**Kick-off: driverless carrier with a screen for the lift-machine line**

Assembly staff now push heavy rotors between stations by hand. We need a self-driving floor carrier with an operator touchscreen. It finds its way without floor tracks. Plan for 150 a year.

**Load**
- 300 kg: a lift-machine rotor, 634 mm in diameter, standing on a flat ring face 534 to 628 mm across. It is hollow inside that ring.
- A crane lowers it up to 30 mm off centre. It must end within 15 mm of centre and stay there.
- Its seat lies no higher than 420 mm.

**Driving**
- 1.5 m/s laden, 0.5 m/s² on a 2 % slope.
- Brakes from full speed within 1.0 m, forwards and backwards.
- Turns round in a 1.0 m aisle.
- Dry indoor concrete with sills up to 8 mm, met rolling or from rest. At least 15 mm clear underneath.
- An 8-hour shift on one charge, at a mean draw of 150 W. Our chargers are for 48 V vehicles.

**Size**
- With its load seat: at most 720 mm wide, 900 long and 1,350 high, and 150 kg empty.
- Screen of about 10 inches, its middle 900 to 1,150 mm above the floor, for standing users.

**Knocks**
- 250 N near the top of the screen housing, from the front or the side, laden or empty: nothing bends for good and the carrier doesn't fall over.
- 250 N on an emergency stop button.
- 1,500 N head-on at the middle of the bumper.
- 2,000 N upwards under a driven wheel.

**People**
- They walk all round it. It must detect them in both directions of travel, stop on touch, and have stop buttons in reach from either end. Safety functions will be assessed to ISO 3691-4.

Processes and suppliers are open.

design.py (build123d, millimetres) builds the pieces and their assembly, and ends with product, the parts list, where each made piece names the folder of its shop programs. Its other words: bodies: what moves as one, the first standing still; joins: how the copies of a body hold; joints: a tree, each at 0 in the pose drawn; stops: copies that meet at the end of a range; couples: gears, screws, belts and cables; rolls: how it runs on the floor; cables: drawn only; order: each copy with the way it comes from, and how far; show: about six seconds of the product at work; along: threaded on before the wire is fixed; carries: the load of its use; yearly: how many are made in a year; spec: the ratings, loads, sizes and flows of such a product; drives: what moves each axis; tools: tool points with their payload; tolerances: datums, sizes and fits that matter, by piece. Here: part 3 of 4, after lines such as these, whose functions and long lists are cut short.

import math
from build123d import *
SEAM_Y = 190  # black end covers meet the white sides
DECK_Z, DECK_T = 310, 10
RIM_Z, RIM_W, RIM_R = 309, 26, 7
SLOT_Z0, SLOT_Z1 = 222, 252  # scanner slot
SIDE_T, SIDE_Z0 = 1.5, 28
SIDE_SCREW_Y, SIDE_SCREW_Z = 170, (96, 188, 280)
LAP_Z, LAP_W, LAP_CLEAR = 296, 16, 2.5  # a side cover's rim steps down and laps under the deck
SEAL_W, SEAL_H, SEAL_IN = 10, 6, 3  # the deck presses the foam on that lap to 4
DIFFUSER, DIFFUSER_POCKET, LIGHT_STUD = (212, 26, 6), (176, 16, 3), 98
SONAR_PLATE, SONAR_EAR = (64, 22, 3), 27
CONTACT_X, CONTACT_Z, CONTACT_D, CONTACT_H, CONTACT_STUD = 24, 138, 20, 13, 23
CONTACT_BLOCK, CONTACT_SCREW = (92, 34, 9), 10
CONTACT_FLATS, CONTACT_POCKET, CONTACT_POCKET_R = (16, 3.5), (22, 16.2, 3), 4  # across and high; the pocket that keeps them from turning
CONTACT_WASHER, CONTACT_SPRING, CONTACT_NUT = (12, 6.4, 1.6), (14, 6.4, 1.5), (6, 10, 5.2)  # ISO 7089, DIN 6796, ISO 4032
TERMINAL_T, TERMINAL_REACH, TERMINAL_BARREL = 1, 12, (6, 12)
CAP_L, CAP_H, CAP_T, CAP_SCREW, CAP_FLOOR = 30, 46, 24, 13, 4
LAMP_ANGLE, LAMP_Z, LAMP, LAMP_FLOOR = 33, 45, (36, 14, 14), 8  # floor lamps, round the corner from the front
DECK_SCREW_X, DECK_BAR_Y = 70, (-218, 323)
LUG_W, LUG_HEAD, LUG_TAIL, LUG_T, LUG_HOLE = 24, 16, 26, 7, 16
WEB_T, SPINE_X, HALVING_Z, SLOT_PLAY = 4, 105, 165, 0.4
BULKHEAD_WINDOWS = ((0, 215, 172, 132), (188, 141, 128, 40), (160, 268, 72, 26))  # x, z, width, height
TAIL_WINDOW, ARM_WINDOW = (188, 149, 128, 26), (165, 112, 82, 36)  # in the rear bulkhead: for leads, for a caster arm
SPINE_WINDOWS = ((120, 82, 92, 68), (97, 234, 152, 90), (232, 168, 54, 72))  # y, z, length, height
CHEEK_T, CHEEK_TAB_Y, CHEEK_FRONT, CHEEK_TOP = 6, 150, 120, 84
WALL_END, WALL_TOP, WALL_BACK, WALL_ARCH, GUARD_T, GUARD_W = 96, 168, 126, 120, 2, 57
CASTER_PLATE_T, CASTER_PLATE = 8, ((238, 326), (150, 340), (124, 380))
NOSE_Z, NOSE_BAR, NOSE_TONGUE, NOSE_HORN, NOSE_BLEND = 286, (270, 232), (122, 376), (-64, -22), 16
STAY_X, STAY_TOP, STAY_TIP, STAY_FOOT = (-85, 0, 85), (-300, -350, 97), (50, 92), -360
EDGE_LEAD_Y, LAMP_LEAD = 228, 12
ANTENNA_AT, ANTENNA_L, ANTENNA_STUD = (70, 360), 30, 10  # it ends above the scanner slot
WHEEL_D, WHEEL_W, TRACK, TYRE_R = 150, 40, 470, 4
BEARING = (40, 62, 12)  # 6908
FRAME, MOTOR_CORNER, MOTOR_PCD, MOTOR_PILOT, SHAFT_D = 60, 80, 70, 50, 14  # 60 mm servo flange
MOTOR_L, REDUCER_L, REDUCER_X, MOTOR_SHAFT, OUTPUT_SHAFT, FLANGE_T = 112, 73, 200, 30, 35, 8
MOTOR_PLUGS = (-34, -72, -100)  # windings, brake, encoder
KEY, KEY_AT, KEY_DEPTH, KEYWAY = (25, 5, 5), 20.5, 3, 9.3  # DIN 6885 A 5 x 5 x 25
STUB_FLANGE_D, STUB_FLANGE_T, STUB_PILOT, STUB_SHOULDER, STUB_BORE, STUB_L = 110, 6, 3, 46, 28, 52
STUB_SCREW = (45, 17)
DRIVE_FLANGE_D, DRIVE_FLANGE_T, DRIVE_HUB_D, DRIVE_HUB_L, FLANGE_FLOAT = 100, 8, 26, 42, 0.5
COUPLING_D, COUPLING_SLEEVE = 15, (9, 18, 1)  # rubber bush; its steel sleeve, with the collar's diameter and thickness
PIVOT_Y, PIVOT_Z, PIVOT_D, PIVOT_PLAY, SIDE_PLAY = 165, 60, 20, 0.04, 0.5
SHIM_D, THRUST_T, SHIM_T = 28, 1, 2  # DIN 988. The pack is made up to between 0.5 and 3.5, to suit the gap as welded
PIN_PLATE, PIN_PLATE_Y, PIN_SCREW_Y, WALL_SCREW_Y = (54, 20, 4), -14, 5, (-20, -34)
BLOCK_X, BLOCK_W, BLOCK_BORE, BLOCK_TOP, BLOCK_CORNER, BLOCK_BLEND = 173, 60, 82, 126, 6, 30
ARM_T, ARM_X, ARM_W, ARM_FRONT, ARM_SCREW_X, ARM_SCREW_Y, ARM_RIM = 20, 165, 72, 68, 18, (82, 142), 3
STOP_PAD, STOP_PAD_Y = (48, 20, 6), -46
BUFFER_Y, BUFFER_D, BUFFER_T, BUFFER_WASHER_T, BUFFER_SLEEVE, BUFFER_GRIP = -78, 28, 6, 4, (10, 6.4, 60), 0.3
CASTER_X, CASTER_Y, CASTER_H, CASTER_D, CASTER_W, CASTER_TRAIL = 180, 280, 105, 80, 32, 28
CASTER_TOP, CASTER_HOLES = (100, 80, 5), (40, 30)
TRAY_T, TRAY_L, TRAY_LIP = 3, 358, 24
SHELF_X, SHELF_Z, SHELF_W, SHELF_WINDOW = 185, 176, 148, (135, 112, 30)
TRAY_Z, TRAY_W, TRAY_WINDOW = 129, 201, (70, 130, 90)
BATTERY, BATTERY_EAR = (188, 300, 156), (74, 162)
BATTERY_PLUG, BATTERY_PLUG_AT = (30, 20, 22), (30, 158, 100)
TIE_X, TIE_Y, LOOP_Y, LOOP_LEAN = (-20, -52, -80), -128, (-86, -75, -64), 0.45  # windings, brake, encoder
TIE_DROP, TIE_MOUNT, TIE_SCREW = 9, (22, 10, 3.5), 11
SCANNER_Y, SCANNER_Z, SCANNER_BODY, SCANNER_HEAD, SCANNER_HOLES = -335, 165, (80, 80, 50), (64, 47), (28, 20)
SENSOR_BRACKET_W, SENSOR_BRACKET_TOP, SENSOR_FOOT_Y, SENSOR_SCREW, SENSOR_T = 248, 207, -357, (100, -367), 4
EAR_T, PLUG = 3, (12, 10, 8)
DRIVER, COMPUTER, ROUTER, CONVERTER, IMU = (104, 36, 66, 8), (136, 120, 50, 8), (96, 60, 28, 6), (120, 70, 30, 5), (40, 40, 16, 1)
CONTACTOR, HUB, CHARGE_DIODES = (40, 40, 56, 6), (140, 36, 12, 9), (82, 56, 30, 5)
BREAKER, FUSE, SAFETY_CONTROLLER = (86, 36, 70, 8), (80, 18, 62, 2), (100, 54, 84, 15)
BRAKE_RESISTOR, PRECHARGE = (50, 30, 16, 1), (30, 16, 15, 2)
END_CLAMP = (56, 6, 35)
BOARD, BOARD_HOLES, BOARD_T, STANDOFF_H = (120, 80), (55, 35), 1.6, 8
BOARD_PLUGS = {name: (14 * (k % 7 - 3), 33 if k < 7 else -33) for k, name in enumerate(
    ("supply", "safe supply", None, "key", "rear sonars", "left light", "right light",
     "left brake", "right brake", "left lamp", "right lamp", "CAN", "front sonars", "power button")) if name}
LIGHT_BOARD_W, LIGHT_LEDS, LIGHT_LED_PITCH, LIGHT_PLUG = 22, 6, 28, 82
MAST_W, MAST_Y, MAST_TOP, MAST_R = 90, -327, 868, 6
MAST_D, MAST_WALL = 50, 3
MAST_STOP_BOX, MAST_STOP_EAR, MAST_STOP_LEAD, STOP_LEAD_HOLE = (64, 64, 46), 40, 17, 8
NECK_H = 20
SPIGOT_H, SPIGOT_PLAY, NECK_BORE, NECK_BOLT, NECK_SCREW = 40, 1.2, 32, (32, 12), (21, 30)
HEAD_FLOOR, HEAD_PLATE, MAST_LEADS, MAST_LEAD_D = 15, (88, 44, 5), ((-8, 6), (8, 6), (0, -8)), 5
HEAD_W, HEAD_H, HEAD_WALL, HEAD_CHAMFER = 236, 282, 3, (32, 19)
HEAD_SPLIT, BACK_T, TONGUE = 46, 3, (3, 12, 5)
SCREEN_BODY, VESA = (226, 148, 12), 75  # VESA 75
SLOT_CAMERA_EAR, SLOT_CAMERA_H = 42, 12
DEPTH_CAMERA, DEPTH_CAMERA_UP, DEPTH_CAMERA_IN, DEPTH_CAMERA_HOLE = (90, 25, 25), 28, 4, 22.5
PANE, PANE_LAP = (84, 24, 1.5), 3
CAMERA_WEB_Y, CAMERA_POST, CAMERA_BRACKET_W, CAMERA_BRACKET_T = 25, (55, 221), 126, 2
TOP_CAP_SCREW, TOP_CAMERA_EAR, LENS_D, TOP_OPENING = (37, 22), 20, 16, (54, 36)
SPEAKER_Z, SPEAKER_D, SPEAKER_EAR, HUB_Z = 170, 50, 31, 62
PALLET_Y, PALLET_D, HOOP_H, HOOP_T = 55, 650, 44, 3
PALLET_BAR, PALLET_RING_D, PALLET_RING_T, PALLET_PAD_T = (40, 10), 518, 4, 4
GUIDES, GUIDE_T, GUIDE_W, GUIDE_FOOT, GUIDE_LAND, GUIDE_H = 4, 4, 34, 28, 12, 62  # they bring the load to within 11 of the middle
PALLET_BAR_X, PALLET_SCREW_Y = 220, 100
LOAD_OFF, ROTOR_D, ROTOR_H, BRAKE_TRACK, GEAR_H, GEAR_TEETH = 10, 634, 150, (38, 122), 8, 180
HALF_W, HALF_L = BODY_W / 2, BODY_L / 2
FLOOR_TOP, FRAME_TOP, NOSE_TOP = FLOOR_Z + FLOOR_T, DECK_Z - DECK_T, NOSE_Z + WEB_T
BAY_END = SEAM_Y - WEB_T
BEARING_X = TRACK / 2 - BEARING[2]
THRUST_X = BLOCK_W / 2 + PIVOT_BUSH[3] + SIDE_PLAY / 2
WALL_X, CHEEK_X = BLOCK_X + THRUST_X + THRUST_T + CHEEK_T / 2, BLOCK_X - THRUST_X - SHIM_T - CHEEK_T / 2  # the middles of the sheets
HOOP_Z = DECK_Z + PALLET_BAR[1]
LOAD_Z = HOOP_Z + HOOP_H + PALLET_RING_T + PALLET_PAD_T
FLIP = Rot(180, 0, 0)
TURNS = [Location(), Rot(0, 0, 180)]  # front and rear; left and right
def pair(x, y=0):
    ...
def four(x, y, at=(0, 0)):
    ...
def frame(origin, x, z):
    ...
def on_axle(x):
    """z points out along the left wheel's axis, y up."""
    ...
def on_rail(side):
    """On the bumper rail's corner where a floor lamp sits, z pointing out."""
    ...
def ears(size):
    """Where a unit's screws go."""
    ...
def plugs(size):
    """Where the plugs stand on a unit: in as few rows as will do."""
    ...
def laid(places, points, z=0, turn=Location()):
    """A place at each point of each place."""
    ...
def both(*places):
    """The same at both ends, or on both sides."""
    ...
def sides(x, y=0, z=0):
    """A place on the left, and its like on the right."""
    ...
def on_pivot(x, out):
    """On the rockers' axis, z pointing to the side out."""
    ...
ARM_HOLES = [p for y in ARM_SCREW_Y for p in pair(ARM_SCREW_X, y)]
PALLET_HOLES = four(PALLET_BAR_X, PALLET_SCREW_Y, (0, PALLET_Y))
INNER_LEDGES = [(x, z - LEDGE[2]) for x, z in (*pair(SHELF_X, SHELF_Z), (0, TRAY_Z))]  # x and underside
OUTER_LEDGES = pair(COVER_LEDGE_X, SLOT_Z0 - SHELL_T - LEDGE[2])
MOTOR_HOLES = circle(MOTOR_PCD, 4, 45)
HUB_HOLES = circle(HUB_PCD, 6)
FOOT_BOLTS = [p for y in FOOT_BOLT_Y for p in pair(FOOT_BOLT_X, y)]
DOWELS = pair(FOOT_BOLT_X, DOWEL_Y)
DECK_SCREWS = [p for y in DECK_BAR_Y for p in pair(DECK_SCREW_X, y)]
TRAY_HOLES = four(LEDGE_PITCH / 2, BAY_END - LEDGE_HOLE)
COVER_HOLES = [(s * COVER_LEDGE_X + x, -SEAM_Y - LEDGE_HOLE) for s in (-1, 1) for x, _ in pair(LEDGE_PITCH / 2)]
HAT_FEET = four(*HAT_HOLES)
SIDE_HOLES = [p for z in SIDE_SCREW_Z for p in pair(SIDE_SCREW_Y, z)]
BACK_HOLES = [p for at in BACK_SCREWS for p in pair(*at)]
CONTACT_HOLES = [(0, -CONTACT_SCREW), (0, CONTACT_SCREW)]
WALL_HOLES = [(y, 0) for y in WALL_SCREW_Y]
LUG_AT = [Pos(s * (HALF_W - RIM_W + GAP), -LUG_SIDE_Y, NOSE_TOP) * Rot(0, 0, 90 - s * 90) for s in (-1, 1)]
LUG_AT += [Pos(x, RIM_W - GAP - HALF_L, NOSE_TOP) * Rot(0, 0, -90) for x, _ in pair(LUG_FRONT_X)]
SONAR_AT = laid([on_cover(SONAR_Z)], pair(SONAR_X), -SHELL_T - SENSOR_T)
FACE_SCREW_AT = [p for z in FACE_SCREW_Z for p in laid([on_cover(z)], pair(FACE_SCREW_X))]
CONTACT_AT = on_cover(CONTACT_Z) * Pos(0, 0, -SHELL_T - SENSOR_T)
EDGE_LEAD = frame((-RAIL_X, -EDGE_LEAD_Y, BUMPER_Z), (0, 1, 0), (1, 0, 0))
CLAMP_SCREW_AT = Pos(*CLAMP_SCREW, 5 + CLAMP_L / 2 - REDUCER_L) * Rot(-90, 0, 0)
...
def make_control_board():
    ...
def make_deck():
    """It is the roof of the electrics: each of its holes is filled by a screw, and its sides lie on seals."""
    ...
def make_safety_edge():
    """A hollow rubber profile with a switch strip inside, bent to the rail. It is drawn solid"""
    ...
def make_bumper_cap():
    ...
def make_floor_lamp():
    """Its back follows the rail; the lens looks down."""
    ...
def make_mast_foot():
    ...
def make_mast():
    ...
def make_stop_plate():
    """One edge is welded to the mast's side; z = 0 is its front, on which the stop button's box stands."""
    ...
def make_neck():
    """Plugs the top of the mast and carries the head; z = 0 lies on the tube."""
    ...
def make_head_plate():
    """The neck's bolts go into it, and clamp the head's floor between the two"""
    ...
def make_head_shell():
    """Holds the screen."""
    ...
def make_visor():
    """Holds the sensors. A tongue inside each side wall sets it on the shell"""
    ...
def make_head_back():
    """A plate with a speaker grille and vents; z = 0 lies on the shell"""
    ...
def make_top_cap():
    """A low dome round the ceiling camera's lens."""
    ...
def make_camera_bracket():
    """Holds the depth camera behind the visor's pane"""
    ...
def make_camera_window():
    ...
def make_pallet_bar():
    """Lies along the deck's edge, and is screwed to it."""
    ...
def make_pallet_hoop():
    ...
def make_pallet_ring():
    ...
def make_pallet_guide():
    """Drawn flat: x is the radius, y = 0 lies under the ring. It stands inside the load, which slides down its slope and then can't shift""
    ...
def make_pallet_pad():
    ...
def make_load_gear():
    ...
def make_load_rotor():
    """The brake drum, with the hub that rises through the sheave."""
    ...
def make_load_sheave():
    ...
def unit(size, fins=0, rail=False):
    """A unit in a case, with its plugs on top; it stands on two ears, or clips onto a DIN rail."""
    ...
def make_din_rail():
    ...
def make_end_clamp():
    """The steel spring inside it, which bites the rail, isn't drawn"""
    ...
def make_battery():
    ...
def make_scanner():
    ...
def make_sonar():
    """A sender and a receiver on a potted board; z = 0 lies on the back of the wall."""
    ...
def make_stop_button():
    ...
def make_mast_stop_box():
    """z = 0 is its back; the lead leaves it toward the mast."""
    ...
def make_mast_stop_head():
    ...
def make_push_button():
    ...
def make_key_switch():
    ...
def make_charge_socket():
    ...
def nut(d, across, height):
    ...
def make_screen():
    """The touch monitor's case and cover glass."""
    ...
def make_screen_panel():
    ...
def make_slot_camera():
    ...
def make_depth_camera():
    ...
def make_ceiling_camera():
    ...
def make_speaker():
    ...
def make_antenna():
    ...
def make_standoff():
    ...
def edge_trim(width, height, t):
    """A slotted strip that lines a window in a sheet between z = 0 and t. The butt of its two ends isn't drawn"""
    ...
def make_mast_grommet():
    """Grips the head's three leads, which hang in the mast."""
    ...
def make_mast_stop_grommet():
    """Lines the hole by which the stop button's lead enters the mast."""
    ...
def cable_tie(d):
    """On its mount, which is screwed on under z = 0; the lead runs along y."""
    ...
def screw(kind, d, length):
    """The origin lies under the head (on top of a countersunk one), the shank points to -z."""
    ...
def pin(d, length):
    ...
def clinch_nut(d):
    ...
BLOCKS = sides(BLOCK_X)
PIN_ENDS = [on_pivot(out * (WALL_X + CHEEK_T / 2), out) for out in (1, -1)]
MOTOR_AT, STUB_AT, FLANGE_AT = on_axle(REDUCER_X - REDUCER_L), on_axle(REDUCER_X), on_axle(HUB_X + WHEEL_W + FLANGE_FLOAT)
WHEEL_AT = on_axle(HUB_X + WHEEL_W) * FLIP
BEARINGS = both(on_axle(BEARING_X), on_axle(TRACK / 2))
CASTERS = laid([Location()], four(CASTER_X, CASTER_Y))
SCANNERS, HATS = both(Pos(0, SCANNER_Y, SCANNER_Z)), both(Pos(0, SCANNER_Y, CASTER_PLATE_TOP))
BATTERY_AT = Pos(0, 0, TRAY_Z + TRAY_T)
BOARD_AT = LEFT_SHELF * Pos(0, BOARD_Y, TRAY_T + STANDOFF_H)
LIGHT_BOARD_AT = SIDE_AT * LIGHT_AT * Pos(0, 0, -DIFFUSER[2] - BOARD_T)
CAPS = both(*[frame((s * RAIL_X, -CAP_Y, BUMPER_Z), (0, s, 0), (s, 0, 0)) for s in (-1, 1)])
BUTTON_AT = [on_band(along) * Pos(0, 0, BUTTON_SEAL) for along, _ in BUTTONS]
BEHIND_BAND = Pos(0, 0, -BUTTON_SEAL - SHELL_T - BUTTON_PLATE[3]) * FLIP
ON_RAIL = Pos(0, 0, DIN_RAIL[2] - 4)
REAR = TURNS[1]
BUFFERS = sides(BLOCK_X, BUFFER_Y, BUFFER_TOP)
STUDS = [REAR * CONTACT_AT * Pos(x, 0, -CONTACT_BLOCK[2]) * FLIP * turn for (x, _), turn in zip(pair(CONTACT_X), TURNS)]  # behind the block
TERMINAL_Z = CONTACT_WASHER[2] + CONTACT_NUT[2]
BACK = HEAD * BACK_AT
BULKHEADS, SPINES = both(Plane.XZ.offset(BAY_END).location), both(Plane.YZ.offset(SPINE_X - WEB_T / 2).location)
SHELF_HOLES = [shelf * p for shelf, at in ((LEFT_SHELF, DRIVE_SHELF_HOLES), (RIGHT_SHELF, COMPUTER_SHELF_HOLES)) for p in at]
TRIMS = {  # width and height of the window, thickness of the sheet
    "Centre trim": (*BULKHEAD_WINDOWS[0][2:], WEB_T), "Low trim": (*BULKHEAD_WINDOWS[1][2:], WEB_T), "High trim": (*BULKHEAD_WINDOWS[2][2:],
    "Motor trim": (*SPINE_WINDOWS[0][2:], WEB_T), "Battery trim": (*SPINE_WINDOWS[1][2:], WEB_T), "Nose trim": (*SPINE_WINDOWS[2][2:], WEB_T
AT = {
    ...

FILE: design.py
    "Pivot cheek": [p * Plane.YZ.offset(-CHEEK_T / 2).location for p in sides(CHEEK_X)],
    "Wheel wall": [p * Plane.YZ.offset(-CHEEK_T / 2).location for p in sides(WALL_X)],
    "Wheel guard": both(frame((WALL_X + (CHEEK_T + GUARD_W) / 2, 0, WALL_TOP), (0, 1, 0), (0, 0, -1))),
    "Ledge": both(*[Pos(x, -BAY_END, z) for x, z in INNER_LEDGES], *[Pos(x, -SEAM_Y, z) * REAR for x, z in OUTER_LEDGES]),
    "Cover strip": both(*[frame((s * (HALF_W - SIDE_T), -BAY_END, SIDE_SCREW_Z[1]), (0, 0, s), (-s, 0, 0)) for s in (-1, 1)]),
    "Nose plate": both(Pos(0, 0, NOSE_Z)),
    "Deck bar": [Pos(0, y, NOSE_TOP) for y in DECK_BAR_Y],
    "Mast seat": [Pos(0, 0, NOSE_TOP)],
    "Rail stay": both(*[Plane.YZ.offset(x - WEB_T / 2).location for x in STAY_X]),
    "Front rail": [Location()],
    "Rear rail": [REAR],
    "Centre trim": laid(BULKHEADS[1:], [BULKHEAD_WINDOWS[0][:2]]),
    "Low trim": laid(BULKHEADS[:1], pair(*BULKHEAD_WINDOWS[1][:2])),
    "Tail trim": laid(BULKHEADS[1:], pair(*TAIL_WINDOW[:2])),
    "High trim": laid(BULKHEADS, pair(*BULKHEAD_WINDOWS[2][:2])),
    "Motor trim": laid(SPINES, pair(*SPINE_WINDOWS[0][:2])),
    "Battery trim": [spine * Pos(*front) for spine, front in zip(SPINES, pair(*SPINE_WINDOWS[1][:2]))],
    "Nose trim": laid(SPINES, pair(*SPINE_WINDOWS[2][:2])),
    "Caster top": CASTERS,
    "Caster fork": CASTERS,
    "Caster wheel": [p * frame((0, CASTER_TRAIL, CASTER_D / 2), (0, 1, 0), (1, 0, 0)) for p in CASTERS],
    "Caster bolt": laid(CASTERS, four(*CASTER_HOLES), CASTER_H - CASTER_TOP[2], FLIP),
    "Stop pad": sides(BLOCK_X, STOP_PAD_Y, FLOOR_TOP),
    "Buffer sleeve": sides(BLOCK_X, BUFFER_Y, FLOOR_TOP),
    "Buffer ring": [p * Pos(0, 0, -BUFFER_T) for p in BUFFERS],
    "Buffer washer": BUFFERS,
    "Buffer bolt": [p * Pos(0, 0, BUFFER_WASHER_T) for p in BUFFERS],
    "Rocker block": BLOCKS,
    "Pivot bush": [block * on_pivot(out * BLOCK_W / 2, out) for block in BLOCKS for out in (1, -1)],
    "Thrust washer": [on_pivot(out * (BLOCK_X + THRUST_X), out) for out in (1, -1)],
    "Shim pack": [on_pivot(out * (CHEEK_X + CHEEK_T / 2), out) for out in (1, -1)],
    "Pivot pin": PIN_ENDS,
    "Pin plate": PIN_ENDS,
    "Pin screw": laid(PIN_ENDS, pair(PIN_SCREW_Y), PIN_PLATE[2]),
    "Pin plate screw": laid(PIN_ENDS, WALL_HOLES, PIN_PLATE[2]),
    "Caster arm": [Pos(0, 0, CASTER_H), Pos(0, 0, CASTER_H + ARM_T) * Rot(0, 180, 0)],
    "Arm screw": laid(BLOCKS, ARM_HOLES, CASTER_H + ARM_T),
    "Motor": both(MOTOR_AT),
    "Motor rotor": both(MOTOR_AT),
    "Motor screw": laid(both(MOTOR_AT), MOTOR_HOLES, -FLANGE_T, FLIP),
    "Reducer": both(STUB_AT),
    "Reducer input": both(STUB_AT),
    "Reducer output": both(STUB_AT),
    "Clamp screw": both(STUB_AT * CLAMP_SCREW_AT),
    "Key": both(STUB_AT * Plane.YZ.offset(SHAFT_D / 2 - KEY_DEPTH).location * Pos(0, KEY_AT)),
    "Stub axle": both(STUB_AT),
    "Reducer screw": laid(both(STUB_AT), MOTOR_HOLES, STUB_PILOT + STUB_FLANGE_T),
    "Stub screw": laid(both(STUB_AT), four(*STUB_SCREW), STUB_PILOT + STUB_FLANGE_T),
    "Wheel hub": both(WHEEL_AT),
    "Tyre": both(WHEEL_AT),
    "Bearing inner ring": BEARINGS,
    "Bearing outer ring": BEARINGS,
    "Circlip": both(on_axle(TRACK / 2 + BEARING[2] + 0.05)),
    "Hub circlip": both(on_axle(BEARING_X - 0.05) * FLIP),
    "Drive flange": both(FLANGE_AT),
    "Coupling bush": laid(both(FLANGE_AT), HUB_HOLES),
    "Coupling sleeve": laid(both(FLANGE_AT), HUB_HOLES),
    "Flange screw": laid(both(FLANGE_AT), HUB_HOLES, DRIVE_FLANGE_T + FLANGE_FLOAT + COUPLING_SLEEVE[2]),
    "Converter 24 V": CONVERTERS[:1],
    "Converter 12 V": CONVERTERS[1:],
    "Inertial unit": [IMU_AT],
    "Brake resistor": [BRAKE_RESISTOR_AT],
    "Precharge resistor": [PRECHARGE_AT],
    "Charge diodes": [DIODES_AT],
    "DIN rail": DIN_RAILS,
    "Floor unit screw": [p * Pos(0, 0, EAR_T) for p in FLOOR_UNIT_HOLES] + laid([DIODES_AT], ears(CHARGE_DIODES), EAR_T) + laid(DIN_RAILS, DIN_HOLES, 1),
    "Breaker": [DIN_RAILS[0] * Pos(0, FUSE[1] / 2) * ON_RAIL],
    "Fuse": [DIN_RAILS[0] * Pos(0, -BREAKER[1] / 2) * ON_RAIL],
    "Safety controller": [DIN_RAILS[1] * ON_RAIL],
    "End clamp": [rail * Pos(0, s * (width + END_CLAMP[1]) / 2) * ON_RAIL for rail, width in zip(DIN_RAILS, (FUSE[1] + BREAKER[1], SAFETY_CONTROLLER[1])) for s in (-1, 1)],
    "Battery tray": [Pos(0, 0, TRAY_Z)],
    "Battery nut": laid([Location()], four(*BATTERY_EAR), TRAY_Z, FLIP),
    "Power lead tie": TIES[::len(TIE_X)],
    "Thin lead tie": [p for k, p in enumerate(TIES) if k % len(TIE_X)],
    "Tie screw": laid(TIES, [(TIE_SCREW, 0)], -TIE_MOUNT[2], FLIP),
    "Battery": [BATTERY_AT],
    "Battery screw": laid([BATTERY_AT], four(*BATTERY_EAR), 5),
    "Drive shelf": [LEFT_SHELF],
    "Computer shelf": [RIGHT_SHELF],
    "Shelf nut": [p * Pos(0, 0, -TRAY_T) * FLIP for p in SHELF_HOLES],
    "Shelf trim": laid([LEFT_SHELF, RIGHT_SHELF], [(0, -SHELF_WINDOW[0]), (0, SHELF_WINDOW[0])]),
    "Tray screw": laid([BATTERY_AT], TRAY_HOLES) + laid([LEFT_SHELF, RIGHT_SHELF], TRAY_HOLES, TRAY_T),
    "Servo driver": [LEFT_SHELF * p for p in DRIVER_AT],
    "Contactor": [LEFT_SHELF * p for p in CONTACTOR_ON_SHELF],
    "Computer": [RIGHT_SHELF * COMPUTER_AT],
    "Router": [RIGHT_SHELF * ROUTER_AT],
    "Shelf unit screw": [p * Pos(0, 0, EAR_T) for p in SHELF_HOLES],
    "Standoff": laid([BOARD_AT], four(*BOARD_HOLES), -STANDOFF_H),
    "Control board": [BOARD_AT],
    "Board screw": laid([BOARD_AT], four(*BOARD_HOLES), BOARD_T),
    "Scanner bracket": HATS,
    "Scanner foot nut": laid(HATS, HAT_FEET, TRAY_T),
    "Scanner foot screw": laid(HATS, HAT_FEET, -CASTER_PLATE_T, FLIP),
    "Laser scanner": SCANNERS,
    "Scanner screw": laid(SCANNERS, four(*SCANNER_HOLES), -TRAY_T, FLIP),
    "Sensor bracket": TURNS,
    "Bracket screw": laid(TURNS, pair(*SENSOR_SCREW), CASTER_H - SENSOR_T, FLIP),
    "Sonar": both(*SONAR_AT) + [HEAD * p for p in HEAD_SONAR_AT],
    "Sonar screw": laid(both(*SONAR_AT), pair(SONAR_EAR), -SONAR_PLATE[2], FLIP),
    "Contact block": [REAR * CONTACT_AT],
    "Charge contact": laid([REAR * CONTACT_AT], pair(CONTACT_X), -CONTACT_POCKET[2]),
    "Contact washer": STUDS,
    "Contact nut": [p * Pos(0, 0, z) for z in (CONTACT_WASHER[2], TERMINAL_Z + TERMINAL_T + CONTACT_SPRING[2]) for p in STUDS],
    "Contact terminal": [p * Pos(0, 0, TERMINAL_Z) for p in STUDS],
    "Contact spring washer": [p * Pos(0, 0, TERMINAL_Z + TERMINAL_T) for p in STUDS],
    "Contact block screw": laid([REAR * CONTACT_AT], CONTACT_HOLES, -CONTACT_BLOCK[2], FLIP),
    "Antenna": laid([Location()], pair(*ANTENNA_AT), NOSE_Z),
    "Antenna nut": laid([Location()], pair(*ANTENNA_AT), NOSE_TOP),
    "Front cover": [Location()],
    "Rear cover": [REAR],
    "Face screw": both(*FACE_SCREW_AT),
    "Cover screw": laid(TURNS, COVER_HOLES, SLOT_Z0),
    "Band": TURNS,
    "Button plate": both(BUTTON_PLATE_AT),
    "Band lug": both(*LUG_AT),

    "Lug screw": laid(both(*LUG_AT), [(-LUG_HOLE, 0)], LUG_T),
    "Stop button": both(BUTTON_AT[0]),
    "Stop button nut": both(BUTTON_AT[0] * BEHIND_BAND),
    "Brake release button": [BUTTON_AT[1]],
    "Power button": [BUTTON_AT[2]],
    "Key switch": [REAR * BUTTON_AT[1]],
    "Charging socket": [REAR * BUTTON_AT[2]],
    "Button nut": both(*[p * BEHIND_BAND for p in BUTTON_AT[1:]]),
    "Side cover": both(SIDE_AT),
    "Deck seal": both(Pos(HALF_W - RIM_W - SEAL_IN, 0, LAP_Z)),
    "Light stud": laid(both(SIDE_AT * LIGHT_AT), pair(LIGHT_STUD), SIDE_T, FLIP),
    "Diffuser": both(SIDE_AT * LIGHT_AT),
    "Light board": both(LIGHT_BOARD_AT),
    "Light nut": laid(both(LIGHT_BOARD_AT), pair(LIGHT_STUD), 0, FLIP),
    "Side screw": laid(both(SIDE_AT), SIDE_HOLES),
    "Front safety edge": [Location()],
    "Rear safety edge": [REAR],
    "Bumper cap": CAPS,
    "Cap screw": laid(CAPS, [(0, -CAP_SCREW), (0, CAP_SCREW)], CAP_FLOOR),
    "Floor lamp": [on_rail(-1), on_rail(1)],
    "Lamp screw": [on_rail(s) * Pos(0, 0, LAMP_FLOOR) for s in (-1, 1)],
    "Deck": [Pos(0, 0, FRAME_TOP)],
    "Deck screw": laid([Location()], DECK_SCREWS, DECK_Z),
    "Mast dowel": laid([Location()], DOWELS, FRAME_TOP - 8),
    "Mast foot": [Pos(0, 0, FRAME_TOP)],
    "Mast": [Pos(0, MAST_Y, DECK_Z)],
    "Stop plate": [MAST_STOP_AT],
    "Mast stop grommet": [STOP_LEAD],
    "Mast stop box": [MAST_STOP_AT],
    "Mast stop head": [MAST_STOP_AT * Pos(0, 0, MAST_STOP_BOX[2])],
    "Mast stop screw": laid([MAST_STOP_AT], MAST_STOP_HOLES, EAR_T),
    "Mast bolt": laid([Location()], FOOT_BOLTS, DECK_Z),
    "Neck": [Pos(0, MAST_Y, MAST_TOP)],
    "Neck screw": [Pos(x, MAST_Y + MAST_D / 2, MAST_TOP - NECK_SCREW[1]) * Rot(-90, 0, 0) for x, _ in pair(NECK_SCREW[0])],
    "Head shell": [HEAD],
    "Visor": [HEAD],
    "Head plate": [HEAD * Pos(0, 0, HEAD_FLOOR)],
    "Mast grommet": [HEAD * Pos(0, 0, HEAD_FLOOR + HEAD_PLATE[2])],
    "Neck bolt": laid([HEAD], four(*NECK_BOLT), -NECK_H - SPIGOT_H, FLIP),
    "Screen": [HEAD * SCREEN_AT],
    "Screen panel": [HEAD * SCREEN_AT],
    "Screen screw": laid([HEAD * SCREEN_AT], four(VESA / 2, VESA / 2), -SCREEN_BODY[2] - HEAD_WALL, FLIP),
    "Camera window": [HEAD * VISOR_UNDER * Pos(0, 0, -PANE[2])],
    "Slot camera": [HEAD * SLOT_CAMERA_AT],
    "Sensor screw": laid([HEAD * p for p in HEAD_SONAR_AT], pair(SONAR_EAR), -SONAR_PLATE[2], FLIP) + laid([HEAD * SLOT_CAMERA_AT], pair(SLOT_CAMERA_EAR), -SONAR_PLATE[2], FLIP),
    "Camera bracket": [HEAD],
    "Depth camera": [HEAD * DEPTH_CAMERA_AT],
    "Depth camera screw": laid([HEAD * DEPTH_CAMERA_AT], pair(DEPTH_CAMERA_HOLE), -CAMERA_BRACKET_T, FLIP),
    "Camera bracket screw": [HEAD * Pos(x, CAMERA_WEB_Y + CAMERA_BRACKET_T, CAMERA_POST[1]) * Rot(-90, 0, 0) for x, _ in pair(CAMERA_POST[0])],
    "Top cap": [HEAD * TOP_CAP_AT],
    "Ceiling camera": [HEAD * TOP_CAP_AT],
    "Ceiling camera screw": laid([HEAD * TOP_CAP_AT], pair(TOP_CAMERA_EAR), -EAR_T, FLIP),
    "Top cap screw": laid([HEAD * TOP_CAP_AT], four(*TOP_CAP_SCREW), HEAD_WALL),
    "Head back": [BACK],
    "Speaker": [BACK * SPEAKER_AT],
    "Head hub": [BACK * HUB_AT],
    "Back unit screw": laid([BACK * SPEAKER_AT], pair(SPEAKER_EAR), EAR_T) + laid([BACK * HUB_AT], ears(HUB), EAR_T),
    "Back screw": laid([BACK], BACK_HOLES, BACK_T),
    "Pallet bar": [PALLET * turn * Pos(PALLET_BAR_X, 0, DECK_Z) for turn in TURNS],
    "Pallet screw": laid([Location()], PALLET_HOLES, HOOP_Z),
    "Pallet hoop": [PALLET * Pos(0, 0, HOOP_Z)],
    "Pallet ring": [PALLET * Pos(0, 0, HOOP_Z + HOOP_H)],
    "Pallet guide": [PALLET * Rot(0, 0, 360 * (k + 0.5) / GUIDES) * Pos(0, GUIDE_T / 2, HOOP_Z + HOOP_H) * Rot(90, 0, 0) for k in range(GUIDES)],
    "Pallet pad": [PALLET * Pos(0, 0, LOAD_Z - PALLET_PAD_T)],
    "Load gear": [PALLET * Pos(LOAD_OFF, 0, LOAD_Z)],
    "Load rotor": [PALLET * Pos(LOAD_OFF, 0, LOAD_Z + GEAR_H)],
    "Load sheave": [PALLET * Pos(LOAD_OFF, 0, LOAD_Z + GEAR_H + ROTOR_H)],
}

SCREWS = {  # head, thread, length: where they are used
    ("button", 3, 6): ["Board screw", "Tie screw", "Sonar screw", "Face screw", "Depth camera screw", "Back unit screw"],
    ("button", 3, 12): ["Contact block screw"],
    ("button", 4, 8): ["Floor unit screw", "Side screw", "Cap screw", "Screen screw", "Mast stop screw"],
    ("button", 4, 10): ["Shelf unit screw", "Pin screw", "Pin plate screw"],
    ("button", 4, 12): ["Lug screw", "Lamp screw"],
    ("button", 5, 10): ["Tray screw", "Cover screw"],
    ("button", 5, 12): ["Battery screw", "Scanner screw", "Bracket screw", "Neck screw"],
    ("button", 5, 16): ["Scanner foot screw"],
    ("button", 5, 20): ["Reducer screw"],
    ("button", 6, 16): ["Stub screw"],
    ("button", 6, 20): ["Flange screw"],
    ("cap", 4, 12): ["Clamp screw"],
    ("cap", 5, 16): ["Motor screw"],
    ("cap", 5, 80): ["Neck bolt"],
    ("cap", 6, 70): ["Buffer bolt"],
    ("cap", 8, 20): ["Caster bolt", "Pallet screw"],
    ("cap", 8, 35): ["Arm screw"],
    ("countersunk", 8, 20): ["Deck screw", "Mast bolt"],
    ("tapping", 2.9, 9.5): ["Sensor screw", "Camera bracket screw", "Ceiling camera screw", "Top cap screw", "Back screw"],
}


def placed(name, shape=None):
    shape = shape or screw(*next(size for size, uses in SCREWS.items() if name in uses))
    return [place * shape for place in AT[name]]


if __name__ == "__main__":
    assembly = Compound(children=[
        *placed("Floor plate", make_floor_plate()),  # Floor plate
        *placed("Bulkhead", make_bulkhead()),  # Bulkhead
        *placed("Rear bulkhead", make_rear_bulkhead()),  # Rear bulkhead
        *placed("Caster plate", make_caster_plate()),  # Caster plate
        *placed("Tail plate", make_tail_plate()),  # Tail plate
        *placed("Spine", make_spine()),  # Spine
        *placed("Pivot cheek", make_pivot_cheek()),  # Pivot cheek
        *placed("Wheel wall", make_wheel_wall()),  # Wheel wall
        *placed("Wheel guard", make_wheel_guard()),  # Wheel guard
        *placed("Ledge", make_ledge()),  # Ledge
        *placed("Cover strip", make_cover_strip()),  # Cover strip
        *placed("Nose plate", make_nose_plate()),  # Nose plate
        *placed("Deck bar", make_deck_bar()),  # Deck bar
        *placed("Mast seat", make_mast_seat()),  # Mast seat
        *placed("Rail stay", make_rail_stay()),  # Rail stay
        *placed("Front rail", make_front_rail()),  # Front rail
        *placed("Rear rail", make_rear_rail()),  # Rear rail
        *placed("Centre trim", edge_trim(*TRIMS["Centre trim"])),  # Centre trim
        *placed("Low trim", edge_trim(*TRIMS["Low trim"])),  # Low trim
        *placed("Tail trim", edge_trim(*TRIMS["Tail trim"])),  # Tail trim
        *placed("High trim", edge_trim(*TRIMS["High trim"])),  # High trim
        *placed("Motor trim", edge_trim(*TRIMS["Motor trim"])),  # Motor trim
        *placed("Battery trim", edge_trim(*TRIMS["Battery trim"])),  # Battery trim
        *placed("Nose trim", edge_trim(*TRIMS["Nose trim"])),  # Nose trim
        *placed("Caster top", make_caster_top()),  # Caster top
        *placed("Caster fork", make_caster_fork()),  # Caster fork
        *placed("Caster wheel", make_caster_wheel()),  # Caster wheel
        *placed("Caster bolt"),  # Caster bolt
        *placed("Stop pad", make_stop_pad()),  # Stop pad
        *placed("Buffer sleeve", tube(*BUFFER_SLEEVE)),  # Buffer sleeve
        *placed("Buffer ring", make_buffer_ring()),  # Buffer ring
        *placed("Buffer washer", make_buffer_washer()),  # Buffer washer
        *placed("Buffer bolt"),  # Buffer bolt
        *placed("Rocker block", make_rocker_block()),  # Rocker block
        *placed("Pivot bush", make_pivot_bush()),  # Pivot bush
        *placed("Thrust washer", tube(SHIM_D, PIVOT_D, THRUST_T)),  # Thrust washer
        *placed("Shim pack", tube(SHIM_D, PIVOT_D, SHIM_T)),  # Shim pack
        *placed("Pivot pin", make_pivot_pin()),  # Pivot pin
        *placed("Pin plate", make_pin_plate()),  # Pin plate
        *placed("Pin screw"),  # Pin screw
        *placed("Pin plate screw"),  # Pin plate screw
        *placed("Caster arm", make_caster_arm()),  # Caster arm
        *placed("Arm screw"),  # Arm screw
        *placed("Motor", make_motor()),  # Motor
        *placed("Motor rotor", make_motor_rotor()),  # Motor rotor
        *placed("Motor screw"),  # Motor screw
        *placed("Reducer", make_reducer()),  # Reducer
        *placed("Reducer input", make_reducer_input()),  # Reducer input
        *placed("Reducer output", make_reducer_output()),  # Reducer output
        *placed("Clamp screw"),  # Clamp screw
        *placed("Key", make_key()),  # Key
        *placed("Stub axle", make_stub_axle()),  # Stub axle
        *placed("Reducer screw"),  # Reducer screw
        *placed("Stub screw"),  # Stub screw
        *placed("Wheel hub", make_wheel_hub()),  # Wheel hub
        *placed("Tyre", make_tyre()),  # Tyre
        *placed("Bearing inner ring", make_bearing_inner()),  # Bearing inner ring
        *placed("Bearing outer ring", make_bearing_outer()),  # Bearing outer ring
        *placed("Circlip", make_circlip()),  # Circlip
        *placed("Hub circlip", make_hub_circlip()),  # Hub circlip
        *placed("Drive flange", make_drive_flange()),  # Drive flange
        *placed("Coupling bush", make_coupling_bush()),  # Coupling bush
        *placed("Coupling sleeve", make_coupling_sleeve()),  # Coupling sleeve
        *placed("Flange screw"),  # Flange screw
        *placed("Converter 24 V", unit(CONVERTER, 10)),  # Converter 24 V
        *placed("Converter 12 V", unit(CONVERTER, 10)),  # Converter 12 V
        *placed("Inertial unit", unit(IMU)),  # Inertial unit
        *placed("Brake resistor", unit(BRAKE_RESISTOR)),  # Brake resistor
        *placed("Precharge resistor", unit(PRECHARGE)),  # Precharge resistor
        *placed("Charge diodes", unit(CHARGE_DIODES, 7)),  # Charge diodes
        *placed("DIN rail", make_din_rail()),  # DIN rail
        *placed("Floor unit screw"),  # Floor unit screw
        *placed("Breaker", unit(BREAKER, rail=True)),  # Breaker
        *placed("Fuse", unit(FUSE, rail=True)),  # Fuse
        *placed("Safety controller", unit(SAFETY_CONTROLLER, rail=True)),  # Safety controller
        *placed("End clamp", make_end_clamp()),  # End clamp
        *placed("Battery tray", make_battery_tray()),  # Battery tray
        *placed("Battery nut", clinch_nut(5)),  # Battery nut
        *placed("Power lead tie", cable_tie(8)),  # Power lead tie
        *placed("Thin lead tie", cable_tie(4)),  # Thin lead tie
        *placed("Tie screw"),  # Tie screw
        *placed("Battery", make_battery()),  # Battery
        *placed("Battery screw"),  # Battery screw
        *placed("Drive shelf", make_drive_shelf()),  # Drive shelf
        *placed("Computer shelf", make_computer_shelf()),  # Computer shelf
        *placed("Shelf nut", clinch_nut(4)),  # Shelf nut
        *placed("Shelf trim", edge_trim(*TRIMS["Shelf trim"])),  # Shelf trim
        *placed("Tray screw"),  # Tray screw
        *placed("Servo driver", unit(DRIVER, 9)),  # Servo driver
        *placed("Contactor", unit(CONTACTOR)),  # Contactor
        *placed("Computer", unit(COMPUTER, 12)),  # Computer
        *placed("Router", unit(ROUTER)),  # Router
        *placed("Shelf unit screw"),  # Shelf unit screw
        *placed("Standoff", make_standoff()),  # Standoff
        *placed("Control board", make_control_board()),  # Control board
        *placed("Board screw"),  # Board screw
        *placed("Scanner bracket", make_scanner_bracket()),  # Scanner bracket
        *placed("Scanner foot nut", clinch_nut(5)),  # Scanner foot nut
        *placed("Scanner foot screw"),  # Scanner foot screw
        *placed("Laser scanner", make_scanner()),  # Laser scanner
        *placed("Scanner screw"),  # Scanner screw
        *placed("Sensor bracket", make_sensor_bracket()),  # Sensor bracket
        *placed("Bracket screw"),  # Bracket screw
        *placed("Sonar", make_sonar()),  # Sonar
        *placed("Sonar screw"),  # Sonar screw
        *placed("Contact block", make_contact_block()),  # Contact block
        *placed("Charge contact", make_charge_contact()),  # Charge contact
        *placed("Contact washer", tube(*CONTACT_WASHER)),  # Contact washer
        *placed("Contact nut", nut(*CONTACT_NUT)),  # Contact nut
        *placed("Contact terminal", make_contact_terminal()),  # Contact terminal
        *placed("Contact spring washer", tube(*CONTACT_SPRING)),  # Contact spring washer
        *placed("Contact block screw"),  # Contact block screw
        *placed("Antenna", make_antenna()),  # Antenna
        *placed("Antenna nut", nut(6, 10, 5.2)),  # Antenna nut
        *placed("Front cover", make_front_cover()),  # Front cover
        *placed("Rear cover", make_rear_cover()),  # Rear cover
        *placed("Face screw"),  # Face screw
        *placed("Cover screw"),  # Cover screw
        *placed("Band", make_band()),  # Band
        *placed("Button plate", make_button_plate()),  # Button plate
        *placed("Band lug", make_band_lug()),  # Band lug
        *placed("Lug screw"),  # Lug screw
        *placed("Stop button", make_stop_button()),  # Stop button
        *placed("Stop button nut", nut(22, 26, 5)),  # Stop button nut
        *placed("Brake release button", make_push_button()),  # Brake release button
        *placed("Power button", make_push_button()),  # Power button
        *placed("Key switch", make_key_switch()),  # Key switch
        *placed("Charging socket", make_charge_socket()),  # Charging socket
        *placed("Button nut", nut(19, 22, 3)),  # Button nut
        *placed("Side cover", make_side_cover()),  # Side cover
        *placed("Deck seal", make_deck_seal()),  # Deck seal
        *placed("Light stud", pin(3, 12)),  # Light stud
        *placed("Diffuser", make_diffuser()),  # Diffuser
        *placed("Light board", make_light_board()),  # Light board
        *placed("Light nut", nut(3, 5.5, 2.4)),  # Light nut
        *placed("Side screw"),  # Side screw
        *placed("Front safety edge", make_safety_edge()),  # Front safety edge
        *placed("Rear safety edge", make_safety_edge()),  # Rear safety edge
        *placed("Bumper cap", make_bumper_cap()),  # Bumper cap
        *placed("Cap screw"),  # Cap screw
        *placed("Floor lamp", make_floor_lamp()),  # Floor lamp
        *placed("Lamp screw"),  # Lamp screw
        *placed("Deck", make_deck()),  # Deck
        *placed("Deck screw"),  # Deck screw
        *placed("Mast dowel", pin(6, 16)),  # Mast dowel
        *placed("Mast foot", make_mast_foot()),  # Mast foot
        *placed("Stop plate", make_stop_plate()),  # Stop plate
        *placed("Mast stop grommet", make_mast_stop_grommet()),  # Mast stop grommet
        *placed("Mast stop box", make_mast_stop_box()),  # Mast stop box
        *placed("Mast stop head", make_mast_stop_head()),  # Mast stop head
        *placed("Mast stop screw"),  # Mast stop screw
        *placed("Mast", make_mast()),  # Mast
        *placed("Mast bolt"),  # Mast bolt
        *placed("Neck", make_neck()),  # Neck
        *placed("Neck screw"),  # Neck screw
        *placed("Head shell", make_head_shell()),  # Head shell
        *placed("Visor", make_visor()),  # Visor
        *placed("Head plate", make_head_plate()),  # Head plate
        *placed("Mast grommet", make_mast_grommet()),  # Mast grommet
        *placed("Neck bolt"),  # Neck bolt
        *placed("Screen", make_screen()),  # Screen
        *placed("Screen panel", make_screen_panel()),  # Screen panel
        *placed("Screen screw"),  # Screen screw
        *placed("Camera window", make_camera_window()),  # Camera window
        *placed("Slot camera", make_slot_camera()),  # Slot camera
        *placed("Sensor screw"),  # Sensor screw
        *placed("Camera bracket", make_camera_bracket()),  # Camera bracket
        *placed("Depth camera", make_depth_camera()),  # Depth camera
        *placed("Depth camera screw"),  # Depth camera screw
        *placed("Camera bracket screw"),  # Camera bracket screw
        *placed("Top cap", make_top_cap()),  # Top cap
        *placed("Ceiling camera", make_ceiling_camera()),  # Ceiling camera
        *placed("Ceiling camera screw"),  # Ceiling camera screw
        *placed("Top cap screw"),  # Top cap screw
        *placed("Head back", make_head_back()),  # Head back
        *placed("Speaker", make_speaker()),  # Speaker
        *placed("Head hub", unit(HUB)),  # Head hub
        *placed("Back unit screw"),  # Back unit screw
        *placed("Back screw"),  # Back screw
        *placed("Pallet bar", make_pallet_bar()),  # Pallet bar
        *placed("Pallet screw"),  # Pallet screw
        *placed("Pallet hoop", make_pallet_hoop()),  # Pallet hoop
        *placed("Pallet ring", make_pallet_ring()),  # Pallet ring
        *placed("Pallet guide", make_pallet_guide()),  # Pallet guide
        *placed("Pallet pad", make_pallet_pad()),  # Pallet pad
        *placed("Load gear", make_load_gear()),  # Load gear
        *placed("Load rotor", make_load_rotor()),  # Load rotor
        *placed("Load sheave", make_load_sheave()),  # Load sheave
    ])


# ======== Electrics
# Rails
#   48 V, 30 Ah pack, 25 A with all at rated power, 60 A for seconds. Plus: fuse 32 A, breaker 32 A, two contactors in series (single cores of 6 mm2)
#   and on to each servo driver (4 mm2). Minus: the breaker's second pole (6 mm2) and on to each driver (4 mm2). The pack's BMS gives no voltage until
#   the key switch closes its enable input. The first contactor closes 0.5 s before the second, across which 47 ohm charge the drivers' capacitors (1.2 A)
#   48 V after the breaker to both converters, which have their own input fuses (2 x 2.5 mm2)
#   charging, 15 A: contacts and socket each through an ideal diode to the pack's charge port, fused at 20 A (2.5 mm2). Neither is ever live from the pack,
#   and both charge a flat pack with the key off. Each inlet's signal contact tells the safety controller of a charger, and the drives then stay off
#   24 V 5 A, 3 A at most: control board, lights, and the safety controller, which passes it on to the scanners and to the drivers' logic and encoders
#   safe 24 V, from the safety controller's pulse-tested outputs: both contactor coils, and the brakes by two channels. One feeds the brakes' coils,
#   the other turns on the control board's switch under each; either alone applies them, and nothing else can open them. At each stop the board's chip
#   sees that both have dropped
#   0 V is bonded to the frame at one screw of the 24 V converter
#   12 V 10 A: computer, router, head hub, screen
#   5 V 1 A and 3.3 V on the control board: sonars and its own logic; 5 V by USB: cameras and inertial unit
# Loads and inputs
#   each motor: windings (15 A, 45 A peak, 4 x 1.5 mm2) and encoder from its own servo driver, brake (24 V 0.3 A) from the control board
#   the left driver's chopper and the brake resistor take what a full pack doesn't, from both drivers
#   one lead from the safety controller to each driver: logic supply, stop request, two channels of safe torque off; back, the encoder's signals and the call for the brake
#   the stop buttons, both safety edges and both scanners: the safety controller. The mast's stop button is in series with the front corner's, in both channels.
#   The controller picks the scanners' fields by the wheels' speed and direction, each longer than the stopping distance, and
#   holds 0.1 m/s while a field is cut short for docking. A scanner stop is a ramp of 1.4 m/s2, then torque off and the brakes; the contactors stay
#   closed. A stop button or an edge drops them too, at the end of the ramp or after 1.2 s. With one end blocked it may creep the other way
#   brake release: only two inputs of the safety controller, one NO and one NC, which must change together. Pressed at standstill, with no stop button down,
#   it has the controller open the brakes with the torque off. They close when it is let go, at a stop button, above 0.3 m/s or after 60 s, and stay so until it is pressed anew
#   power button (wakes and shuts down the computer, by CAN), the key switch's second pole, side lights, floor lamps, low sonars: the control board
#   CAN: computer, left driver, right driver, control board; a second bus to the pack's BMS, by which the computer parks the robot at 10 % of charge
#   Ethernet: front scanner and router to the computer; rear scanner and safety controller to the router. USB 3, video and 12 V run up the mast
# Plugs, alike on both units of a kind
#   servo driver: 0 CAN in, 1 encoder, 2 windings, 3 brake resistor, 4 safety controller, 5 plus, 6 CAN out, 7 minus
#   contactor: 4 and 5 from the pack, 0, 1 and 3 to the load, 2 coil and mirror contact
# Only the pack's own leads enter its bay, so that it lifts out once they are unplugged. No lead enters a wheel guard.
# But for the single cores, each line of CABLES is one lead with all its cores. Only the motor leads' ties are drawn; the other leads are tied to the
# frame and to each other every 150, and no plug's body is drawn on a lead
UNIT_SIZES = {"Servo driver": DRIVER, "Computer": COMPUTER, "Router": ROUTER, "Converter 24 V": CONVERTER, "Converter 12 V": CONVERTER, "Inertial unit": IMU,
              "Contactor": CONTACTOR, "Charge diodes": CHARGE_DIODES, "Head hub": HUB, "Breaker": BREAKER, "Fuse": FUSE, "Safety controller": SAFETY_CONTROLLER,
              "Brake resistor": BRAKE_RESISTOR, "Precharge resistor": PRECHARGE}
POWER, MOTOR, SUPPLY, SIGNAL, SAFE, EARTH = "#b3261e rubber", "#e07b16 rubber", "black rubber", "#6c7076 rubber", "#e6c200 rubber", "#3c9a3c rubber"
BEND = 3.7  # bend radius, in cable diameters


def port(name, copy=0, at=(0, 0, 0), way=(0, 0, 1), body="frame"):
    """Where a lead leaves a copy: body, point and direction."""
    point = (AT[name][copy] * Pos(*at)).position
    return body, point, (AT[name][copy] * Pos(*at) * Pos(*way)).position - point


def plug(name, number, copy=0):
    size = UNIT_SIZES[name]
    return port(name, copy, (*plugs(size)[number], size[2] + PLUG[2]))


def tail(name, depth, copy=0, x=0, y=0):
    return port(name, copy, (x, y, -depth), (0, 0, -1))


def header(name):
    return port("Control board", 0, (*BOARD_PLUGS[name], BOARD_T))


def terminal(copy):
    return port("Contact terminal", copy, (TERMINAL_REACH, 0, TERMINAL_BARREL[1]))


def motor_lead(d, finish, start, way, copy, number):
    """It runs to its tie under the battery tray. From there it hangs free in a service loop, across the robot and down to the motor.

    The loop is 175 to 180 long. With the rocker on its lower stop, tie and socket are 155 apart at most."""
    turn, rocker = TURNS[copy], ("left rocker", "right rocker")[copy]
    tie = behind(turn * Pos(TIE_X[number], TIE_Y, TRAY_Z - TIE_DROP) * Rot(90, 0, 0))
    socket = port("Motor", copy, (-FRAME / 2 - 9, 0, MOTOR_PLUGS[number]), (-1, 0, 0), rocker)
    high, low = [Vector(at.X, (turn * Pos(0, LOOP_Y[number])).position.Y, at.Z) for _, at, _ in (tie, socket)]
    middle = ("frame", (high + low) / 2, ((high - low).normalized() - tie[2] * LOOP_LEAN).normalized())
    return lead(d, finish, start, way, tie, middle, socket)


def battery_plug(name):
    x, y, z = BATTERY_PLUG_AT
    side, end, half = x + BATTERY_PLUG[0] / 2, y + BATTERY_PLUG[1] / 2, BATTERY_PLUG[2] / 4
    return port("Battery", 0, *{"plus": ((side, 6 - end, z - half), (1, 0, 0)), "minus": ((side, 6 - end, z + half), (1, 0, 0)), "CAN": ((-x - PLUG[0] / 2, 6 - end, z), (-1, 0, 0)),
                                "charge": ((-x, end, z), (0, 1, 0)), "key": ((x, end, z), (0, 1, 0))}[name])


def scanner_plug(copy, side):
    return port("Laser scanner", copy, (15 * side, SCANNER_BODY[1] / 2 + 10, 25), (0, 1, 0))


def behind(place):
    return "frame", place.position, (place * Pos(0, 0, 1)).position - place.position


def lead(d, finish, start, way, end, *further):
    """A cable from start to end. way: how far it leaves start, the corners as moves such as "x40 y10,z120", how far it leaves end."""
    out, *moves, back = way.split()
    corners = [start[1], start[1] + start[2] * float(out)]
    for move in moves:
        to = {word[0]: float(word[1:]) for word in move.split(",")}
        corners.append(Vector(*(to.get(axis, v) for axis, v in zip("xyz", corners[-1]))))
    corners += [end[1] + end[2] * float(back), end[1]]
    points = [(start[0], start[1], start[2])]
    for a, b, c in zip(corners, corners[1:], corners[2:]):
        come, go = (b - a).normalized(), (c - b).normalized()
        cut = BEND * d * math.tan(math.radians(come.get_angle(go)) / 2)
        points += [("frame", b - come * cut, come), ("frame", b + go * cut, go)]
    points = points[:1] + [q for p, q in zip(points, points[1:]) if (q[1] - p[1]).dot(p[2]) > 1 and (end[1] - q[1]).length > 2]
    points += [(body, at, -direction) for body, at, direction in (end, *further)]
    return {"d": d, "finish": finish, "through": [[body, [round(v, 2) for v in at], [round(v, 3) for v in direction]] for body, at, direction in points]}


CABLES = [
    # 48 V
    lead(5, POWER, battery_plug("plus"), "72 x195,y-143,z180 z165 y-150,z140 19", plug("Fuse", 0)),
    lead(5, SUPPLY, battery_plug("minus"), "70 62", plug("Breaker", 1)),
    lead(5, POWER, plug("Fuse", 1), "28 18", plug("Breaker", 7)),
    lead(8, POWER, plug("Breaker", 4), "55 y-173 z100 x108 x104,y-116 32", plug("Converter 24 V", 2)),
    lead(8, POWER, plug("Breaker", 5), "44 y116 x120 x116,z98 30", plug("Converter 12 V", 0)),
    lead(5, POWER, plug("Breaker", 3), "56 x229,z180 z262 19", plug("Contactor", 5, 1)),
    lead(4.5, SUPPLY, plug("Breaker", 2), "158 17", plug("Servo driver", 7, 0)),
    lead(4.5, SUPPLY, plug("Breaker", 0), "28 x168,z152 z232 x180,z244 z276 23", plug("Servo driver", 7, 1)),
    lead(5, POWER, plug("Contactor", 1, 1), "19 19", plug("Contactor", 5, 0)),
    lead(4.5, POWER, plug("Contactor", 1, 0), "18 28", plug("Servo driver", 5, 0)),
    lead(4.5, POWER, plug("Contactor", 3, 0), "20 19", plug("Servo driver", 5, 1)),
    lead(6.5, POWER, plug("Servo driver", 3, 0), "24 x266 y-50 z222 y132 z150 x252,z110 30", plug("Brake resistor", 0)),
    lead(3, POWER, plug("Contactor", 4, 0), "12 x112 z204 y-124 x136 z164 x132,z156 z100 39", plug("Precharge resistor", 0)),
    lead(3, POWER, plug("Contactor", 0, 0), "12 y-124 z104 y-116.5,z96 z76 15", plug("Precharge resistor", 1)),
    # charging
    lead(8, POWER, plug("Charge diodes", 2), "12 16", battery_plug("charge")),
    lead(8, POWER, tail("Charging socket", 34), "14 y288 x160,y268 y140 z152 y240 x100 x80,z181 30", plug("Charge diodes", 4)),
    lead(5, POWER, terminal(0), "62 y286,z170 19", plug("Charge diodes", 3)),
    lead(5, SUPPLY, terminal(1), "62 y286,z170 19", plug("Charge diodes", 1)),
    # motors
    motor_lead(8, MOTOR, plug("Servo driver", 2, 0), "30 y-180 x264 z64 x156 x136,y-158 x64 32", 0, 0),
    motor_lead(8, MOTOR, plug("Servo driver", 2, 1), "30 x152,y32 y128 z168 x123,z148 z100 x80,y146,z92 x56,y160,z104 32", 1, 0),
    motor_lead(4, SIGNAL, plug("Servo driver", 1, 0), "15 y-144 x136 z84 x-30 x-60,z108 22", 0, 2),
    motor_lead(4, SIGNAL, plug("Servo driver", 1, 1), "32 x144 y128 z180 y148,z172 z144 x120,z136 z108 x96 20", 1, 2),
    motor_lead(4, SUPPLY, header("left brake"), "71 y-128 z144 y-148,z136 z92 x-10 x-34,z114 22", 0, 1),
    motor_lead(4, SUPPLY, header("right brake"), "29 y100 x136,y108 y140 z144 x120,z132 z103 x84 x70,y146,z112 17", 1, 1),
    # 24 V, 12 V and the bond to the frame
    lead(4, SUPPLY, plug("Converter 24 V", 0), "44 x-132 x-136,z140.5 x-160,y-123 x-200 15", plug("Safety controller", 11)),
    lead(4, SUPPLY, plug("Converter 24 V", 3), "24 x136 z144 y-128,z156 z180 x128,z192 z217.6 y84 29", header("supply")),
    lead(4, SUPPLY, plug("Converter 12 V", 4), "24 x-76 x-88,y132 x-112 z164 x-136,z172 z252 y56 15", plug("Computer", 6)),
    lead(4, SUPPLY, plug("Converter 12 V", 2), "40 x-84 x-96,y124 x-116 z164 x-140,z172 z230 15", plug("Router", 4)),
    lead(3, EARTH, plug("Converter 24 V", 1), "16 38", port("Floor unit screw", 0, (0, 0, 2))),
    # stop circuit
    lead(5, SAFE, scanner_plug(0, -1), "41 x-165 z144.5 19", plug("Safety controller", 4)),
    lead(5, SAFE, scanner_plug(1, -1), "65 z148 x-140 y-64 x-165,y-76 22", plug("Safety controller", 14)),
    lead(5, SAFE, plug("Safety controller", 9), "20 x-112 y-125,z110 z89 x157 z274 19", plug("Servo driver", 4, 0)),
    lead(5, SAFE, plug("Safety controller", 8), "26 x-148 x-136,y-135 x-112 z100 x84 x96,z108 x164 z276 y-80 23", plug("Servo driver", 4, 1)),
    lead(4, SAFE, tail("Stop button", 44, 0), "16 y-143 z168 9", plug("Safety controller", 1)),
    lead(4, SAFE, port("Mast stop box", 0, (MAST_STOP_BOX[0] / 2, 0, MAST_STOP_LEAD), (1, 0, 0)), "29 z267.5 x-126 y-287 10", tail("Stop button", 44, 0, 5, -6)),
    lead(4, SAFE, tail("Stop button", 44, 1), "16 y140 z148 y108 x116 z108 x-116 z148 y-107 22", plug("Safety controller", 10)),
    lead(4, SAFE, plug("Safety controller", 3), "15 x-128 x-124,z112 x-100 x-80,y-170,z84 x-36 x20,y-131,z76 x90 x110,z96 x139 z258 y-12 6", plug("Contactor", 2, 0)),
    lead(4, SAFE, plug("Safety controller", 2), "22 x-187 x-156,y-136 x-118 z92 x120 x132,z103 x156 x168,z118 x209 z258 15", plug("Contactor", 2, 1)),
    lead(4, SAFE, plug("Safety controller", 12), "20 x-112 y100 z100 x120 z164 x186 y132 z217.6 29", header("safe supply")),
    lead(3, SAFE, behind(EDGE_LEAD), "33 z137.5 12", plug("Safety controller", 0)),
    lead(3, SAFE, behind(REAR * EDGE_LEAD), "24 z140 x52 x44,z148 x-185 y-96 12", plug("Safety controller", 13)),
    lead(3, SAFE, tail("Brake release button", 34), "5 y-125 z180 7", plug("Safety controller", 7)),
    lead(3, SAFE, plug("Charge diodes", 0), "12 x-136 y216 y208,z152 y-108 x-245 4", plug("Safety controller", 5)),
    # data
    lead(5, SIGNAL, scanner_plug(0, 1), "49 x-168 z152 y-136 z256 19", plug("Computer", 0)),
    lead(5, SIGNAL, scanner_plug(1, 1), "61 z152 x-144 y128 z234 19", plug("Router", 3)),
    lead(5, SIGNAL, plug("Safety controller", 6), "108 19", plug("Router", 0)),
    lead(5, SIGNAL, plug("Computer", 7), "22 34", plug("Router", 1)),
    lead(4, SIGNAL, plug("Computer", 3), "31 y-136 z140 x-136 z88 x120 x128,y-140 x148 z268 15", plug("Servo driver", 0, 0)),
    lead(4, SIGNAL, plug("Servo driver", 6, 0), "15 15", plug("Servo driver", 0, 1)),
    lead(4, SIGNAL, plug("Servo driver", 6, 1), "26 68", header("CAN")),
    lead(4, SIGNAL, battery_plug("CAN"), "68 x-112,z252 x-140 y-60 15", plug("Computer", 5)),
    lead(4, SIGNAL, plug("Computer", 1), "15 x-152 y-124 z164 y-100,z156 z104 x-55 9", plug("Inertial unit", 0)),

    lead(3, SUPPLY, port("Antenna", 0, (0, -9, -6), (0, -1, 0)), "12 x-96 x-104,y344 x-120 x-128,z272 x-144 y84 12", plug("Router", 2)),
    lead(3, SUPPLY, port("Antenna", 1, (0, -9, -6), (0, -1, 0)), "15 x-80 x-88,z268 x-145 y136 7", plug("Router", 5)),
    # buttons, sonars and lights
    lead(3, SIGNAL, header("power button"), "79 x136 y-344 x-116 7", tail("Power button", 34)),
    lead(3, SIGNAL, header("key"), "71 y280 12", tail("Key switch", 34, 0, 0, 4)),
    lead(3, SIGNAL, battery_plug("key"), "28 x96 z260 y317 x128 x136,z270 5", tail("Key switch", 34, 0, 0, -4)),
    lead(3, SIGNAL, header("front sonars"), "75 x144 y-136 z149 y-332 7", tail("Sonar", 11, 1, -6)),
    lead(3, SIGNAL, tail("Sonar", 11, 1, -14), "12 y-348 x52 y-372 x-52 x-60,y-362 12", tail("Sonar", 11, 0, 14)),
    lead(3, SIGNAL, header("rear sonars"), "26 y128 z144 y232 x116 y348 7", tail("Sonar", 11, 2, 6)),
    lead(3, SIGNAL, tail("Sonar", 11, 2, 14), "5 y348 x52 y372 x-48 x-56,y362 12", tail("Sonar", 11, 3, -14)),
    lead(3, SUPPLY, header("left light"), "56 33", tail("Light board", 0, 0, LIGHT_PLUG)),
    lead(3, SUPPLY, header("right light"), "26 y136 x168 z156 x120 z108 x-116 z168 x-220 x-228,z184 x-248 y0 23", tail("Light board", 0, 1, LIGHT_PLUG)),
    lead(3, SUPPLY, header("left lamp"), "59 y-24 x184,y-32 y-140 z128 y-343.4 z80 10", tail("Floor lamp", 0.5, 1, -LAMP_LEAD)),
    lead(3, SUPPLY, header("right lamp"), "63 y-144 x140 z144 y-368 x-140 z92 15", tail("Floor lamp", 0.5, 0, LAMP_LEAD)),
    # mast and head
    lead(5, SUPPLY, plug("Converter 12 V", 3), "32 x-112 z156 y-168 x-136,y-180 y-212 x-96 z281 x-56 y-296 x-8,y-321 z915 19", plug("Head hub", 3)),
    lead(5, SIGNAL, plug("Computer", 2), "23 y-132 x-156,y-140 y-321 x-40 x8,z288 z915 19", plug("Head hub", 5)),
    lead(5, SIGNAL, plug("Computer", 4), "23 x-140 y-208 y-220,z281 y-344 x-36 x0,y-335 z950 19", tail("Screen", SCREEN_BODY[2] + 10, 0, -10, -20)),
    lead(3, SIGNAL, plug("Head hub", 4), "15 z986 y-292 x34 y-318 18", tail("Screen", SCREEN_BODY[2] + 10, 0, 10, -20)),
    lead(3, SIGNAL, plug("Head hub", 0), "12 z974 y-289 x-38 z1154 y-339 12", tail("Sonar", 11, 4)),
    lead(3, SIGNAL, plug("Head hub", 8), "15 x38 z1038 y-292 z1154 y-338 12", tail("Sonar", 11, 5)),
    lead(3, SIGNAL, plug("Head hub", 1), "15 z980 y-292 z1132 x-71 y-340 x-27 12", tail("Slot camera", 9, 0, -28)),
    lead(3, SIGNAL, plug("Head hub", 7), "12 z1044 y-289 z1150 x23 y-347 x57 z1126 12", port("Depth camera", 0, (DEPTH_CAMERA[0] / 2, 0, 8), (1, 0, 0))),
    lead(3, SIGNAL, plug("Head hub", 2), "12 z974 y-337 z998 y-297 z1162 12", port("Ceiling camera", 0, (0, 15, -8), (0, 1, 0))),
    lead(3, SUPPLY, plug("Head hub", 6), "12 z980 y-337 x-27 y-295 12", port("Speaker", 0, (14, 0, 13), (1, 0, 0))),
]

# ======== The product
BLACK, WHITE, STEEL, ALUMINIUM = "#1b1c1e paint", "#f2f2ef paint", "mild steel S235", "aluminium 6061-T6"
STANDARD = {"cap": "ISO4762 M", "button": "ISO7380 M", "countersunk": "ISO10642 M", "tapping": "TAPPING "}
PITCH = {3: 0.5, 4: 0.7, 5: 0.8, 6: 1, 8: 1.25, 19: 1, 22: 1}
SIDES = ("left", "right")
CASTER_NAMES = ("front right", "front left", "rear right", "rear left")


def xyz(vector):
    return [round(v, 3) + 0.0 for v in vector]


def made(material, finish, *names, **more):
    return {name: {"folder": name.lower().replace(" ", "_"), "material": material, "finish": finish, **more} for name in names}


def bought(what, finish, grams, **more):
    return {"bought": what, "finish": finish, "grams": grams, **more}


def thread(d, points, z0, z1, male=False):
    return [{"male": male, "d": d, "pitch": PITCH[d], "from": [x, y, z0], "to": [x, y, z1]} for x, y in points]


def copies(name, half=None):
    """The names of a piece's copies; half 0 is the front or left ones, half 1 the others."""
    names = [f"{name}-{k + 1}" for k in range(len(AT[name]))]
    return names if half is None else names[half * len(names) // 2:(half + 1) * len(names) // 2]


def put(names, way=(0, 0, 1), travel=40):
    """Steps that bring these copies in from their own direction way; those that come the same way share a step."""
    steps = {}
    for copy in copies(names) if isinstance(names, str) else names:
        name, _, number = copy.rpartition("-")
        place = AT[name][int(number) - 1]
        steps.setdefault(tuple(xyz((place * Pos(*way)).position - place.position)), []).append(copy)
    return [{"put": some, "from": list(direction), "travel": travel} for direction, some in steps.items()]


def group(name, steps, way, travel):
    """Built aside, then brought in from way."""
    return [{"group": name, "steps": steps}, {"put": ["@" + name], "from": xyz(way), "travel": travel}]


def first(*names):
    return [{"put": list(names)}]
